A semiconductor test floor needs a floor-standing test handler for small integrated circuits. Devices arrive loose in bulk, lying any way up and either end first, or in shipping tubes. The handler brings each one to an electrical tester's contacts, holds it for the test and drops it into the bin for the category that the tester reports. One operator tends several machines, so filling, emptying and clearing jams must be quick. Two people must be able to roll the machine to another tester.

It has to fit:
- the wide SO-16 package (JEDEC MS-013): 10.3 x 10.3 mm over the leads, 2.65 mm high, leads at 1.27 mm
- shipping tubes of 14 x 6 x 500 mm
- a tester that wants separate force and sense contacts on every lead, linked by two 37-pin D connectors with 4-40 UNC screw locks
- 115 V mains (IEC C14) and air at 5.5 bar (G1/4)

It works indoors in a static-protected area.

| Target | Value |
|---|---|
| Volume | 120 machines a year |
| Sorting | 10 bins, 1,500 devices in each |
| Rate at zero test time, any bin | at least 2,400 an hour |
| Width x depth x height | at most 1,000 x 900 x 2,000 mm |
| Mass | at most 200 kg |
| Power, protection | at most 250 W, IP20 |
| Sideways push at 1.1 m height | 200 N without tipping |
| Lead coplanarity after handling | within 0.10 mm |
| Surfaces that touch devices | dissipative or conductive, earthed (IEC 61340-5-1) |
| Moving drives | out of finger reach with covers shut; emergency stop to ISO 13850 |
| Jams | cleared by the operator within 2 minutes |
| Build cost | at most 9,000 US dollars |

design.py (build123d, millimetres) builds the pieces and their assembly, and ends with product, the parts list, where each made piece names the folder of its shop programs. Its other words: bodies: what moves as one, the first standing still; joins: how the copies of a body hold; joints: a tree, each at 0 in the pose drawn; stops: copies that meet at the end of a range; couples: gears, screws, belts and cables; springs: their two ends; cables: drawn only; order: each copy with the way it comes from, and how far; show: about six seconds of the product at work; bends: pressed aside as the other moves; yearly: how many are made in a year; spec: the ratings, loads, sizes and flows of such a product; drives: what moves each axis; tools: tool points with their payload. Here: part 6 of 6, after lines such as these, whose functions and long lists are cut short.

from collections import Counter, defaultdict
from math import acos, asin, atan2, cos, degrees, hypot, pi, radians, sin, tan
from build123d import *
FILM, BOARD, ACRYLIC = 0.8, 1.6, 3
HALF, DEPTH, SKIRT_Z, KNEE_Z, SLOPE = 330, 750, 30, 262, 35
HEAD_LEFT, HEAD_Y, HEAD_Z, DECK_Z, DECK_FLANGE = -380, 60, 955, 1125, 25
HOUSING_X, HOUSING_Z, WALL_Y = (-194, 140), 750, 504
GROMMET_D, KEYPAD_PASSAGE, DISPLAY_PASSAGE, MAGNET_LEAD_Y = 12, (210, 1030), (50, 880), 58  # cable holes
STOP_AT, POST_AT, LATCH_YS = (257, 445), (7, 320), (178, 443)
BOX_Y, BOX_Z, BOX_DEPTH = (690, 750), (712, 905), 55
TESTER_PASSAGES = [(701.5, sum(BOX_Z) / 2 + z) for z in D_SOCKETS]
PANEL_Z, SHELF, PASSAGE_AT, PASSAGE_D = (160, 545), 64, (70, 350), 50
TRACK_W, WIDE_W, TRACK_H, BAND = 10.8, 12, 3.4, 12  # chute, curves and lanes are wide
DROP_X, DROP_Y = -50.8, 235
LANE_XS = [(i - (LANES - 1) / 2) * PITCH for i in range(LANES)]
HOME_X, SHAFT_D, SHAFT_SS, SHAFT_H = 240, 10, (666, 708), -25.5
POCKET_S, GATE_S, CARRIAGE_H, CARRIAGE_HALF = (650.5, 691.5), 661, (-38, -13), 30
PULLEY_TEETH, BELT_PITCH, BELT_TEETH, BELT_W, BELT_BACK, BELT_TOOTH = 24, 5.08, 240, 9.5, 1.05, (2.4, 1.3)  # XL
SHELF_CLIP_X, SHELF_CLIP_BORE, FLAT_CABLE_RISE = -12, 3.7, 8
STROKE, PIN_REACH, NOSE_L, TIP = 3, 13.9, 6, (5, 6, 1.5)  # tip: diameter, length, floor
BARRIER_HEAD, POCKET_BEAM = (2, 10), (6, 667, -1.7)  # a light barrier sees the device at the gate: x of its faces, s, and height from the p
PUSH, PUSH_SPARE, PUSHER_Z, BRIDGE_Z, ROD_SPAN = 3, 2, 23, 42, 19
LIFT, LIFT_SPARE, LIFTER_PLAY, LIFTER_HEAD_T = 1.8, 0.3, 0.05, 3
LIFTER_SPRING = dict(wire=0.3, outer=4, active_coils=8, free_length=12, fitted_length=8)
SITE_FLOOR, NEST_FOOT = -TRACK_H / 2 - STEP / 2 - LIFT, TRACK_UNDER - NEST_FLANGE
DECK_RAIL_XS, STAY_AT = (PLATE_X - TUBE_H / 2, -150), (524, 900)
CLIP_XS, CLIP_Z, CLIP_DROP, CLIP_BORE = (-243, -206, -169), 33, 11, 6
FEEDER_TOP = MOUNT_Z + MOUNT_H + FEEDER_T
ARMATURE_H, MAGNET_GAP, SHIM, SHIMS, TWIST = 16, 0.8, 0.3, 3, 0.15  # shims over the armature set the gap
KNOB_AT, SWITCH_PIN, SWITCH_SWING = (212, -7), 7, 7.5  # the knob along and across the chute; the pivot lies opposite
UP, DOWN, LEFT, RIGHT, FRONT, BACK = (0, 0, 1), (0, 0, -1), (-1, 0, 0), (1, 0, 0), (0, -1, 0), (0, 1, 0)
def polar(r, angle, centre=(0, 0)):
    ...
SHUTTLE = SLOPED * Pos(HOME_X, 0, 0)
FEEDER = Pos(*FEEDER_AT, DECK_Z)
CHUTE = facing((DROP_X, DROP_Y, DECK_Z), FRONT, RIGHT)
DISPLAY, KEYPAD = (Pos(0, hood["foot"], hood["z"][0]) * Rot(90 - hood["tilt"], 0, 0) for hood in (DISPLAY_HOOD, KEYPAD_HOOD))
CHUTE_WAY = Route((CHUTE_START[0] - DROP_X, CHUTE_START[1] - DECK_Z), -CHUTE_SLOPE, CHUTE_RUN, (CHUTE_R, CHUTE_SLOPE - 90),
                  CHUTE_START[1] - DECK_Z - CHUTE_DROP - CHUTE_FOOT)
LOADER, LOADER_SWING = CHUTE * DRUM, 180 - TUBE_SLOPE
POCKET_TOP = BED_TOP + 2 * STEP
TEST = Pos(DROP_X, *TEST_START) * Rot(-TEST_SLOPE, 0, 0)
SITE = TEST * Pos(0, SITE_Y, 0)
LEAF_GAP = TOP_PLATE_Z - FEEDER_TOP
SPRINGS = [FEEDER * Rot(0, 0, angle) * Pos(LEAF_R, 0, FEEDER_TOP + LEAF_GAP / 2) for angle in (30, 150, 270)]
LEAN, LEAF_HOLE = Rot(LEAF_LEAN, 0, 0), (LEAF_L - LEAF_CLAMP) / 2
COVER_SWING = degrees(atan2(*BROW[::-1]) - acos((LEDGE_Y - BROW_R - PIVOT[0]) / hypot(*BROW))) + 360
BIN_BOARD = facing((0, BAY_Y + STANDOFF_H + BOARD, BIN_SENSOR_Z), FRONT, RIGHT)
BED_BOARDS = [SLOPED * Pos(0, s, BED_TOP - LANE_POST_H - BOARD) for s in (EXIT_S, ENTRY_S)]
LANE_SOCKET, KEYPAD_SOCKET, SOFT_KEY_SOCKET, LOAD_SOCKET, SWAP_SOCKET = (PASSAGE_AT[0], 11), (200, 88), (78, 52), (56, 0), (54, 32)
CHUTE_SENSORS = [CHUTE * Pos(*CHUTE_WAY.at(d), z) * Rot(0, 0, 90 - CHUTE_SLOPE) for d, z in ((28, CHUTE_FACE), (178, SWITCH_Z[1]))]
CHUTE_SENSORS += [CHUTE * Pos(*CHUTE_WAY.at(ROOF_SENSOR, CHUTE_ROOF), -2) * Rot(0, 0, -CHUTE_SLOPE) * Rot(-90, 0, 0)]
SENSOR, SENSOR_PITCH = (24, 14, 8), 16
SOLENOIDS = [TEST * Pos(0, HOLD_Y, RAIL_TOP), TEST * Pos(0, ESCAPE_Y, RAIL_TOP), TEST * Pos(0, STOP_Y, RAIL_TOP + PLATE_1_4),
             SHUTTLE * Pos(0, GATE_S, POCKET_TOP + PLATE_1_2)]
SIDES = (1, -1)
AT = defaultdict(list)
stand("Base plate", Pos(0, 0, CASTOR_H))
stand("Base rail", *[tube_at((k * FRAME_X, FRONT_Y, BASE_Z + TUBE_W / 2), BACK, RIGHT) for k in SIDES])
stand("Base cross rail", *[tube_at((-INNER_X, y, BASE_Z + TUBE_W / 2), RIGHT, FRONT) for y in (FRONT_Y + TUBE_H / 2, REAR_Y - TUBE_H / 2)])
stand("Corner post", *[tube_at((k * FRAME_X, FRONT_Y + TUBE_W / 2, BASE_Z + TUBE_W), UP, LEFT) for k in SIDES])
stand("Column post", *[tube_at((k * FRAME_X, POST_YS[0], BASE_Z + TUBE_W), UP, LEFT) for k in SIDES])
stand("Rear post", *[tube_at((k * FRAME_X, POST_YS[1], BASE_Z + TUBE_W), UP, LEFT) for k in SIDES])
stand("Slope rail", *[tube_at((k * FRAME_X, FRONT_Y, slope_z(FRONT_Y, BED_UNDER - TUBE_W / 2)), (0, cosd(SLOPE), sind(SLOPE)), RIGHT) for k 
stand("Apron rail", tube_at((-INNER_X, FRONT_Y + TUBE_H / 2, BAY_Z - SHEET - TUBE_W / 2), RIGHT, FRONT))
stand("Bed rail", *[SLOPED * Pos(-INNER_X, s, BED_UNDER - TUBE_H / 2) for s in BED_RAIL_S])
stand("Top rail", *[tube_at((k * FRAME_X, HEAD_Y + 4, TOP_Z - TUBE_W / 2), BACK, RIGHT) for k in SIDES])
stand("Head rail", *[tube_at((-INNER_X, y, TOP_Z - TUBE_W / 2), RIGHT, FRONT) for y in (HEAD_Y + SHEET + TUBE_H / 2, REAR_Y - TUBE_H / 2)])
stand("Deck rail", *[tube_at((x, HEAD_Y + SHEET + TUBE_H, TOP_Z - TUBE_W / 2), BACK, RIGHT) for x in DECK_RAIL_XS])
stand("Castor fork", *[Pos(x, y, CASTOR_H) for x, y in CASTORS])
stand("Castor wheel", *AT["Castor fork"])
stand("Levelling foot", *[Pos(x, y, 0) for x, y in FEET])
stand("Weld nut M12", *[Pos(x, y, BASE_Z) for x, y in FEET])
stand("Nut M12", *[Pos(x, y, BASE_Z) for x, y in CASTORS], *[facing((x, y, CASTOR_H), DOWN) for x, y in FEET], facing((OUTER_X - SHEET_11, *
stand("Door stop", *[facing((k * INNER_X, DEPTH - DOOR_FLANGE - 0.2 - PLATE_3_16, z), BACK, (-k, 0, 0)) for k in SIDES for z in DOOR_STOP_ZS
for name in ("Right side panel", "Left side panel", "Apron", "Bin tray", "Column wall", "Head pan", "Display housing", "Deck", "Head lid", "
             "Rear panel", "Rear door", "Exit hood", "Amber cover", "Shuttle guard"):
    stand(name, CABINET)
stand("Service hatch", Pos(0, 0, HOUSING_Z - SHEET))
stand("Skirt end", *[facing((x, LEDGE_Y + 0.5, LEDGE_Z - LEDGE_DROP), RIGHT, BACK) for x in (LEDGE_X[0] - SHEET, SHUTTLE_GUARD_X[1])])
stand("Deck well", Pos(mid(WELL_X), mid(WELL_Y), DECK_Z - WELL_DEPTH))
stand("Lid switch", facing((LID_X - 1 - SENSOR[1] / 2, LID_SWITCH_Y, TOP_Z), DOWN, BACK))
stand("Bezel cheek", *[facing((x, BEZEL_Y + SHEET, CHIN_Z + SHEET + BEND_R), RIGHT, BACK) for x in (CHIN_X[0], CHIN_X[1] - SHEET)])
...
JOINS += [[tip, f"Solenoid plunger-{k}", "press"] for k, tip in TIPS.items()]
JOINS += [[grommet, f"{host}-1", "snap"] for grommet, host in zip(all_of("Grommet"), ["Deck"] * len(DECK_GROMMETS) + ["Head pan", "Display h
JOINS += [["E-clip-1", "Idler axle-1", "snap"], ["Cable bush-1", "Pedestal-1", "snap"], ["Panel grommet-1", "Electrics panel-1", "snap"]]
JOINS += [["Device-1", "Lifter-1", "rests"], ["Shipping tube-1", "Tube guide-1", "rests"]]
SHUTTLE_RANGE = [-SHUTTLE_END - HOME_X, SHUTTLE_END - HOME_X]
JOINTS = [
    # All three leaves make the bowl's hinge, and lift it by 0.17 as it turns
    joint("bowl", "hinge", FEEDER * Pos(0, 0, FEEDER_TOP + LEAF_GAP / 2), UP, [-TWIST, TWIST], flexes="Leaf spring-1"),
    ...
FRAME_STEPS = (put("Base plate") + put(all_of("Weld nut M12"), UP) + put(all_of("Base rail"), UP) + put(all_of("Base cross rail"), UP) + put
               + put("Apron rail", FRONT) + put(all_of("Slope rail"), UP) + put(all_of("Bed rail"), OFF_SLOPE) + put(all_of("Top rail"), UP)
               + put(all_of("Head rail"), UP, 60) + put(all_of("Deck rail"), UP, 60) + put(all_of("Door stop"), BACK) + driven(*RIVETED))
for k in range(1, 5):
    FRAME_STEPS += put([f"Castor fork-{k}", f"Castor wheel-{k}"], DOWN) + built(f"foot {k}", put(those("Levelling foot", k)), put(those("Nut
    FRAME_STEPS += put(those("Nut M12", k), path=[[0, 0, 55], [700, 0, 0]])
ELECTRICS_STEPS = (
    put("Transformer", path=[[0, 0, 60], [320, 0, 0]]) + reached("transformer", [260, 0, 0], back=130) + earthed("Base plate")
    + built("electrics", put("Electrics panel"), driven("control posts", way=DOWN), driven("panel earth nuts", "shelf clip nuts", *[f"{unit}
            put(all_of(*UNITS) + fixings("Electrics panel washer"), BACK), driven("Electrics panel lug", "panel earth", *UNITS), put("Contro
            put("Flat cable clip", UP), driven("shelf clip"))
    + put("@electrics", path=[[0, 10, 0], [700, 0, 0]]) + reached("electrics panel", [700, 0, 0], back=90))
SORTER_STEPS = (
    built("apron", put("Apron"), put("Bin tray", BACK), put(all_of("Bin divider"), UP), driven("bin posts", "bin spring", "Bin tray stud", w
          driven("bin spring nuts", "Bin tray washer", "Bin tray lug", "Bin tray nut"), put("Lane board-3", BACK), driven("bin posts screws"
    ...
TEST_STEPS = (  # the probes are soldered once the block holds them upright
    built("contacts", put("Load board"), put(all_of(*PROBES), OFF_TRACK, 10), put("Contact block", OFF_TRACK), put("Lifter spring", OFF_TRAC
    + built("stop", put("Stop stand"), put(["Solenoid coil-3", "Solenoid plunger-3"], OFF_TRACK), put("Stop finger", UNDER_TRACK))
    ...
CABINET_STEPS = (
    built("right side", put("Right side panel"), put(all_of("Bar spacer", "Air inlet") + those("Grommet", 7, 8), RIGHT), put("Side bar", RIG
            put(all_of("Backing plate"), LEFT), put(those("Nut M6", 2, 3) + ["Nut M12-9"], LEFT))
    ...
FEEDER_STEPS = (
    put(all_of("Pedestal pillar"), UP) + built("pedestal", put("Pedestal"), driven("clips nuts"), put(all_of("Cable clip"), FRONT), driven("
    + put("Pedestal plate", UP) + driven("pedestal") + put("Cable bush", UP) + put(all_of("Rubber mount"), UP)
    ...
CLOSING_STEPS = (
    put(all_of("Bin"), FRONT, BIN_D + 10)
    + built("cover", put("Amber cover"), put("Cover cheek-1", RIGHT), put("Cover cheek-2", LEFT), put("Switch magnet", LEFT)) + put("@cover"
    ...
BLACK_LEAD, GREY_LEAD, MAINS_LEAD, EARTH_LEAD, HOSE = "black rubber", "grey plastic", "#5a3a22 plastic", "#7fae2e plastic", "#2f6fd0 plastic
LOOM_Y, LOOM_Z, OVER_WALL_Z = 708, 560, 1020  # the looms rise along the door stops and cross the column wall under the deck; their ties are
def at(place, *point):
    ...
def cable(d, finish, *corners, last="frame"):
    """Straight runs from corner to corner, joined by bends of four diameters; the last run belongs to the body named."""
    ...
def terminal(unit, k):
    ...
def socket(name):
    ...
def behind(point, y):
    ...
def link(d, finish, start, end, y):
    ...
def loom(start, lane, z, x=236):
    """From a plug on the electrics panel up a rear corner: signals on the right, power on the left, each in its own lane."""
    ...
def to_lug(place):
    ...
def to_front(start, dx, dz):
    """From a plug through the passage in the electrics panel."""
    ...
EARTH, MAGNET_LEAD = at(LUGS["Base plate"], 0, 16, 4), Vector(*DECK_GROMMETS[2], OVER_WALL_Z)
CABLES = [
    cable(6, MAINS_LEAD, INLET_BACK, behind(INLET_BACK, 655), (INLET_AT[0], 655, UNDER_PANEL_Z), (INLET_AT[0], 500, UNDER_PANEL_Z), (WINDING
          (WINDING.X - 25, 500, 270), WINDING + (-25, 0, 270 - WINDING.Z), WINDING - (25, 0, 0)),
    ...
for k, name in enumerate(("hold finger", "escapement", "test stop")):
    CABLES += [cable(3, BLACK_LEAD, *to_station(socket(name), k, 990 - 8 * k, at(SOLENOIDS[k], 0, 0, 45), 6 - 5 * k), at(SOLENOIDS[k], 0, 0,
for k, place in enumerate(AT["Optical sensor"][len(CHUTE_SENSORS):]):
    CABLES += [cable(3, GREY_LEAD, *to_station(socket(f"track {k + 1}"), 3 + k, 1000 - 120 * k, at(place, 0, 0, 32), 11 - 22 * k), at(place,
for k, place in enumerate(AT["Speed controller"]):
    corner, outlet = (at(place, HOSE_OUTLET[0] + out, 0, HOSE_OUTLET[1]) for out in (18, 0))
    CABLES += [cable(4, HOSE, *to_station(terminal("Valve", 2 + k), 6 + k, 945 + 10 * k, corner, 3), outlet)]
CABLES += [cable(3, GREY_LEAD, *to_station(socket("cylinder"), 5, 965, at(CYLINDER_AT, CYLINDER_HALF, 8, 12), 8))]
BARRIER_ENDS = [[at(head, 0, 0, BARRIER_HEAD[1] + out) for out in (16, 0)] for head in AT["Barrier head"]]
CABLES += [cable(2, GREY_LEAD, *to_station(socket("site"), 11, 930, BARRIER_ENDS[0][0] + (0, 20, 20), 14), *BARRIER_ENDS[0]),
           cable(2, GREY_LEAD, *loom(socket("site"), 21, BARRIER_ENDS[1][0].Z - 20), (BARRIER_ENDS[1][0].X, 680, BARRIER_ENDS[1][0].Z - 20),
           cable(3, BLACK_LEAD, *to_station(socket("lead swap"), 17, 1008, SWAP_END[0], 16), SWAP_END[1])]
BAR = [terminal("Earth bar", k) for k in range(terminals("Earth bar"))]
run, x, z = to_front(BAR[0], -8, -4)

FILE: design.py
CABLES += [
    cable(3, EARTH_LEAD, EARTH + (0, -3, 0), EARTH + (-12, -3, 40), (-232, 692, 300), behind(BAR[6], 692), BAR[6]),
    cable(3, EARTH_LEAD, BAR[1], behind(BAR[1], 700), (-240, 700, 215), *to_lug(LUGS["Rear panel"])),
    link(3, EARTH_LEAD, BAR[7], to_lug(LUGS["Electrics panel"])[1], 590),
    cable(3, EARTH_LEAD, BAR[5], behind(BAR[5], 680), (-230, 680, 290), (-260, 690, 290), at(LUGS["Rear door"], 0, 16, 30), at(LUGS["Rear door"], 0, 16, 4), last="door"),
    cable(3, EARTH_LEAD, *loom(BAR[4], 20, OVER_WALL_Z - 8, -198), MAGNET_LEAD + (-2.6, 0, -8), at(FEEDER, -2.6, MAGNET_LEAD_Y, FEEDER_TOP + 22), *to_lug(LUGS["Feeder base"])),
    cable(3, EARTH_LEAD, at(LUGS["Feeder base"], 0, 12, 4), at(LUGS["Feeder base"], 0, 12, 20), at(LUGS["Feeder base"], -14, 12, LEAF_GAP / 2), *to_lug(LUGS["Top plate"]), last="bowl"),
    cable(3, EARTH_LEAD, *loom(BAR[3], 21, STAY_AT[1] - 40, -198), *to_lug(LUGS["Mechanism plate"])),
    cable(3, EARTH_LEAD, *loom(BAR[2], 19, OVER_WALL_Z + 36), (POST_AT[0], POST_AT[1] + 60, OVER_WALL_Z + 36), *to_lug(AT["Earth lug M6"][0])),
    cable(3, EARTH_LEAD, *run, (x, 470, z), *to_lug(LUGS["Lane bed"])),
    cable(3, EARTH_LEAD, at(LUGS["Lane bed"], 0, 12, 4), at(LUGS["Lane bed"], 0, 12, 70), at(LUGS["Bin tray"], 0, 90, 22), *to_lug(LUGS["Bin tray"])),
    cable(3, EARTH_LEAD, *to_lug(LUGS["Chute"])[::-1], (*DECK_GROMMETS[3], DECK_Z + 60), (*DECK_GROMMETS[3], OVER_WALL_Z), (DECK_GROMMETS[3][0], WALL_Y + 60, OVER_WALL_Z),
          at(LUGS["Mechanism plate"], 0, 12, 30), at(LUGS["Mechanism plate"], 0, 12, 4)),
]

# Lanes: three sensor boards, the cover switch, and the shuttle's flat cable, which rolls on the shelf
for name, place, dx, dz in (("exit board", BED_BOARDS[0], 6, 6), ("entry board", BED_BOARDS[1], -6, 18), ("bin board", BIN_BOARD, 0, -18)):
    run, x, z = to_front(socket(name), dx, dz)
    plug, clear = (at(place, *LANE_SOCKET, -h) for h in (3, 28))
    CABLES += [cable(4, GREY_LEAD, *run, (x, max(clear.Y, 400), z), clear, plug)]
run, x, z = to_front(terminal("Safety relay", 2), 6, -6)
CABLES += [cable(3, BLACK_LEAD, run[0], behind(run[0], 640), (x, 640, z), (x, 480, z), at(AT["Cover switch"][0], 0, 0, -45), at(AT["Cover switch"][0], 0, 0, 0))]
GRIPPED, SHELF_Z = at(AT["Flat cable clip"][0], -5, -CLIP_DROP, SHELF_CLIP_BORE / 2 + 1.1), PANEL_Z[1] + 2.1
ROLL_R = (FORK_PLUG.Z - SHELF_Z) / 2
FLAT_CABLE = cable(4, GREY_LEAD, socket("shuttle"), behind(socket("shuttle"), 630), (-40, 630, SHELF_Z - 30), (-40, 630, GRIPPED.Z + FLAT_CABLE_RISE),
                   (-40, GRIPPED.Y, GRIPPED.Z), GRIPPED)  # six cores side by side, drawn round
FLAT_CABLE["through"] += [["shuttle", [round(v, 2) for v in FORK_PLUG + shift], list(way)] for shift, way in
                          (((4, 0, -2 * ROLL_R), RIGHT), ((4 + ROLL_R, 0, -ROLL_R), UP), ((4, 0, 0), LEFT), ((0, 0, 0), LEFT))]
SHUTTLE_LEADS = [cable(3, BLACK_LEAD, *[at(SHUTTLE, *point) for point in ((10, 687, -41), (24, 687, -41), (24, 687, 60), (0, GATE_S, 60))], at(SOLENOIDS[3], 0, 0, 28))]
SHUTTLE_LEADS += [cable(1.5, GREY_LEAD, *[at(SHUTTLE, k * x, s, h) for x, s, h in ((10, 687, -45), (24, 684, -45), (24, 684, POCKET_TOP + POCKET_BEAM[2]))], ends[0] - (8 * k, 0, 0), ends[1])
                  for k, ends in zip(SIDES, BARRIER_ENDS[2:])]
for lead in SHUTTLE_LEADS:
    lead["through"] = [["shuttle", *mark[1:]] for mark in lead["through"]]
CABLES += [FLAT_CABLE, *SHUTTLE_LEADS]

# Head: keypad, soft keys and display
KEYPAD_PLUG, SOFT_KEY_PLUG, DISPLAY_PLUG = at(AT["Keypad board"][0], *KEYPAD_SOCKET, -3), at(AT["Soft key board"][0], *SOFT_KEY_SOCKET, -3), at(AT["Display"][0], 64, 0, -10)
CABLES += [cable(4, GREY_LEAD, *loom(socket("keypad"), 8, KEYPAD_PASSAGE[1]), (KEYPAD_PASSAGE[0], HEAD_Y + 30, KEYPAD_PASSAGE[1]), (KEYPAD_PASSAGE[0], HEAD_Y - 8, KEYPAD_PASSAGE[1]),
                 KEYPAD_PLUG + Vector(toward(KEYPAD, (0, 0, -12))), KEYPAD_PLUG)]
for name, lane, dx, plug in (("soft keys", 9, 2, SOFT_KEY_PLUG), ("display", 10, -2, DISPLAY_PLUG)):
    x, z = DISPLAY_PASSAGE[0] + dx, DISPLAY_PASSAGE[1]
    CABLES += [cable(3, GREY_LEAD, *loom(socket(name), lane, OVER_WALL_Z + 20), (x, 170, OVER_WALL_Z + 20), (x, 170, z), (x, HEAD_Y - 16, z), plug + Vector(toward(DISPLAY, (0, 0, -14))), plug)]

# Deck: the thin leads of the chute sensors, and the black cable of the feed sensor with its slack loop
for k, place in enumerate(CHUTE_SENSORS):
    (x, y), z, lie, (dy, dz) = polar(2, 120 * k + 90, DECK_GROMMETS[1]), OVER_WALL_Z + 6 * k, DECK_Z + 1.5, polar(1.5, 120 * k)
    first, last = (at(AT["Cable clip"][j], out, dz - CLIP_DROP, CLIP_BORE / 2 + 1.1 + dy) for j, out in ((0, -20), (-1, 16)))
    along_chute = [at(CHUTE, *CHUTE_WAY.at(d, -BAND - 4), out) for d, out in ((165, TRACK_W), (55, 2 * TRACK_W))] * (k == 0)
    plug = [at(place, 0, 0, 30), at(place, 0, 0, SENSOR[2] + 7)] if k < 2 else [at(place, 0, -out, SENSOR[2] + 3.5) for out in (40, SENSOR[1] / 2)]
    CABLES += [cable(2.5, "#d9d4bc plastic", *loom(socket(f"chute {k + 1}"), 12 + k, z), (-140 - 6 * k, 670, z), (x, y, z), (x, y, first.Z), first, last,
                     (last.X, 236 - 4 * k, last.Z), (-185 + 8 * k, 222 - 8 * k, lie), (-135 + 16 * k, 190 - 14 * k, lie), *along_chute, *plug, last="feed switch" if k == 1 else "frame")]
FEED_PLUG = at(AT["Feed sensor"][0], 0, 0, 8) + (0, 3, 0)
CABLES += [cable(5, BLACK_LEAD, *loom(socket("feed"), 15, OVER_WALL_Z + 30), (*DECK_GROMMETS[0], OVER_WALL_Z + 30), (*DECK_GROMMETS[0], DECK_Z + 60), (-122, 610, DECK_Z + 215),
                 FEED_PLUG + (0, 50, 0), FEED_PLUG, last="bowl")]

# Tester: handshake and the shielded test leads
LOAD_PLUG = at(AT["Load board"][0], *LOAD_SOCKET, BOARD + 3)
TESTER_RUNS = (loom(socket("tester"), 16, TESTER_PASSAGES[0][1]),
               [LOAD_PLUG, LOAD_PLUG + Vector(toward(TEST, (0, 0, 40))), (LOAD_PLUG.X, WALL_Y + 90, 910), (250, LOOM_Y - 20, TESTER_PASSAGES[1][1])])
for d, run, (y, z) in zip((4, 6), TESTER_RUNS, TESTER_PASSAGES):
    CABLES += [cable(d, BLACK_LEAD, *run, (290, y, z), (HALF + BOX_DEPTH / 2, y, z), (HALF + BOX_DEPTH / 2, BOX_Y[1] - 9, z))]

SHOW = []
for lane_x in (LANE_XS[0], LANE_XS[-1], LANE_XS[6]):  # release the tested device, carry it to its lane, and meanwhile test the next
    SHOW += [{"move": {"bowl": -TWIST, "shuttle": DROP_X - HOME_X, "gate": 0, "hold finger": 0}, "seconds": 0.6},
             {"move": {"bowl": TWIST, "pusher": PUSH, "lifter": LIFT, "test stop": STROKE}, "seconds": 0.3},
             {"move": {"bowl": -TWIST, "test stop": 0, "escapement": STROKE, "shuttle": lane_x - HOME_X}, "seconds": 0.6},
             {"move": {"bowl": TWIST, "gate": STROKE, "escapement": 0, "hold finger": STROKE, "pusher": 0, "lifter": 0}, "seconds": 0.3}]
SHOW += [{"move": {"bowl": 0, "gate": 0, "hold finger": 0, "shuttle": 0}, "seconds": 0.4},  # the drives stop before the cover opens
         {"move": {"bin 10": 150, "cover": COVER_SWING, "tube loader": LOADER_SWING}, "seconds": 1.1},
         {"move": {"bin 10": 0, "cover": 0, "tube loader": 0}, "seconds": 1.1},
         {"move": {"feed switch": SWITCH_SWING}, "seconds": 0.3}, {"move": {"feed switch": 0}, "seconds": 0.3}]

product = {
    "name": "Semiconductor test handler, gravity fed, with bowl feeder and ten bins",
    "yearly": 120,
    "pieces": PIECES,
    "bodies": BODIES,
    "joins": JOINS,
    "joints": JOINTS,
    "couples": [{"follows": "shuttle motor", "drive": "shuttle", "ratio": 360 / (PULLEY_TEETH * BELT_PITCH), "between": ["Drive pulley-1", "Carriage-1"], "belt": "Belt-1"},
                {"follows": "idler", "drive": "shuttle motor", "between": ["Idler pulley-1", "Drive pulley-1"], "belt": "Belt-1"}],
    "springs": [{"copy": f"Leaf spring-{k + 1}", "from": ["frame", spot(spring * LEAN, (0, 0, -LEAF_HOLE))], "to": ["bowl", spot(spring * LEAN, (0, 0, LEAF_HOLE))]}
                for k, spring in enumerate(SPRINGS)]
    + [{"copy": "Lifter spring-1", "from": ["frame", spot(SITE, (0, 0, NEST_FOOT))], "to": ["lifter", spot(SITE, (0, 0, NEST_FOOT + LIFTER_SPRING["fitted_length"]))]}],
    "bends": [["Bin spring-1", name] for name in all_of("Bin")],
    "stops": [{"joint": "shuttle", "at": SHUTTLE_RANGE[1], "between": ["Carriage-1", "Buffer-1"]}, {"joint": "shuttle", "at": SHUTTLE_RANGE[0], "between": ["Carriage-1", "Buffer-2"]},
              {"joint": "cover", "at": COVER_SWING, "between": ["Amber cover-1", "Column wall-1"]},
              *[{"joint": "tube loader", "at": angle, "between": ["Tube holder-1", "Chute-1"]} for angle in (0, LOADER_SWING)],
              *[{"joint": "feed switch", "at": angle, "between": ["Feed switch-1", "Chute-1"]} for angle in (0, SWITCH_SWING)],
              {"joint": "pusher", "at": 0, "between": ["Depth screw-1", "Rest pad-1"]}, {"joint": "lifter", "at": LIFT, "between": ["Lifter-1", "Test track-1"]}],
    "drives": [{"joint": "bowl", "by": ["Feeder magnet-1", "Feeder armature-1"], "rated": 3.5, "peak": 6, "speed": 57},
               *[{"joint": name, "by": [f"Solenoid coil-{k + 1}", f"Solenoid plunger-{k + 1}"], "rated": 3, "peak": 5, "speed": 150}
                 for k, name in enumerate(("hold finger", "escapement", "test stop", "gate"))],
               {"joint": "pusher", "by": ["Cylinder body-1", "Cylinder rod-1"], "rated": 45, "peak": 60, "speed": 125},
               {"joint": "shuttle", "by": ["Stepper stator-1", "Stepper rotor-1"], "rated": 30, "peak": 45, "speed": 1000}],
    "tools": [{"on": "Carriage-1", "at": spot(SHUTTLE, (0, GATE_S + 7, POCKET_TOP - TRACK_H)), "payload_kg": 0.001}],
    # Supply rails
    #   115 V, 3.5 A: mains inlet with 6 A breaker and filter, transformer, fused terminal block; the earth wire has its own screw in the base plate, and goes on to the earth bar
    #   24 V, 6.5 A: power supply, to the control board (1.2 A), the fan (0.1 A) and the safety relay
    #   115 V, 2 A and 24 V, 4.5 A, switched: safety relay contacts, to the bowl controller, the stepper drive, the dump valve and the board's coil drivers
    #   5 V, 2 A: converter on the control board, to the processor, display, sensors, lane boards and key boards
    # Loads and inputs
    #   bowl magnet, 0.5 A: bowl controller, brown cable up the left corner and through the deck; its enable comes from socket "bowl"
    #   shuttle motor, 2.8 A a phase: stepper drive (4.2 A), black cable up the left corner; step and direction from socket "stepper"
    #   hold finger, escapement and test stop, 0.17 A each: a MOSFET and a socket each, black leads up the right corner
    #   gate solenoid, 0.17 A, the fork sensor (home and lane) and the pocket's light barrier: MOSFET and inputs at socket "shuttle", flat cable
    #   pusher: valve, 0.04 A, MOSFET at socket "valve", two blue hoses to its speed controllers; its end switches at socket "cylinder", air pressure at "pressure"
    #   sixteen relays on the load board, 0.08 A together: MOSFET at socket "lead swap", black lead up the right corner
    #   track, chute, feed and site sensors: an input and a socket each; the pusher and the shuttle wait for their light barriers,
    #   and the bowl stops when its queue reaches the chute's first sensor, as it does behind the raised feed switch;
    #   lane, bin and key boards: I2C; display: serial
    #   stop button, cover switch and lid switch: in series in the safety relay's input, which cuts bowl, stepper and solenoids and dumps the air;
    #   the logic keeps its counts, and starts again only at the start key
    #   tester: handshake at socket "tester", and the test leads from the load board, each to its D socket;
    #   the tester tries each device's protection diodes with 0.1 mA before it gives power; if it answers code 15, the device lies end for end,
    #   the relays swap each lead for the one opposite, and the test starts again
    "cables": CABLES,
    "order": FRAME_STEPS + ELECTRICS_STEPS + SORTER_STEPS + TEST_STEPS + CABINET_STEPS + FEEDER_STEPS + CLOSING_STEPS,
    "show": SHOW,
    "spec": {"grams": 180000, "volts": 115, "watts": 250, "ip": 20},
}
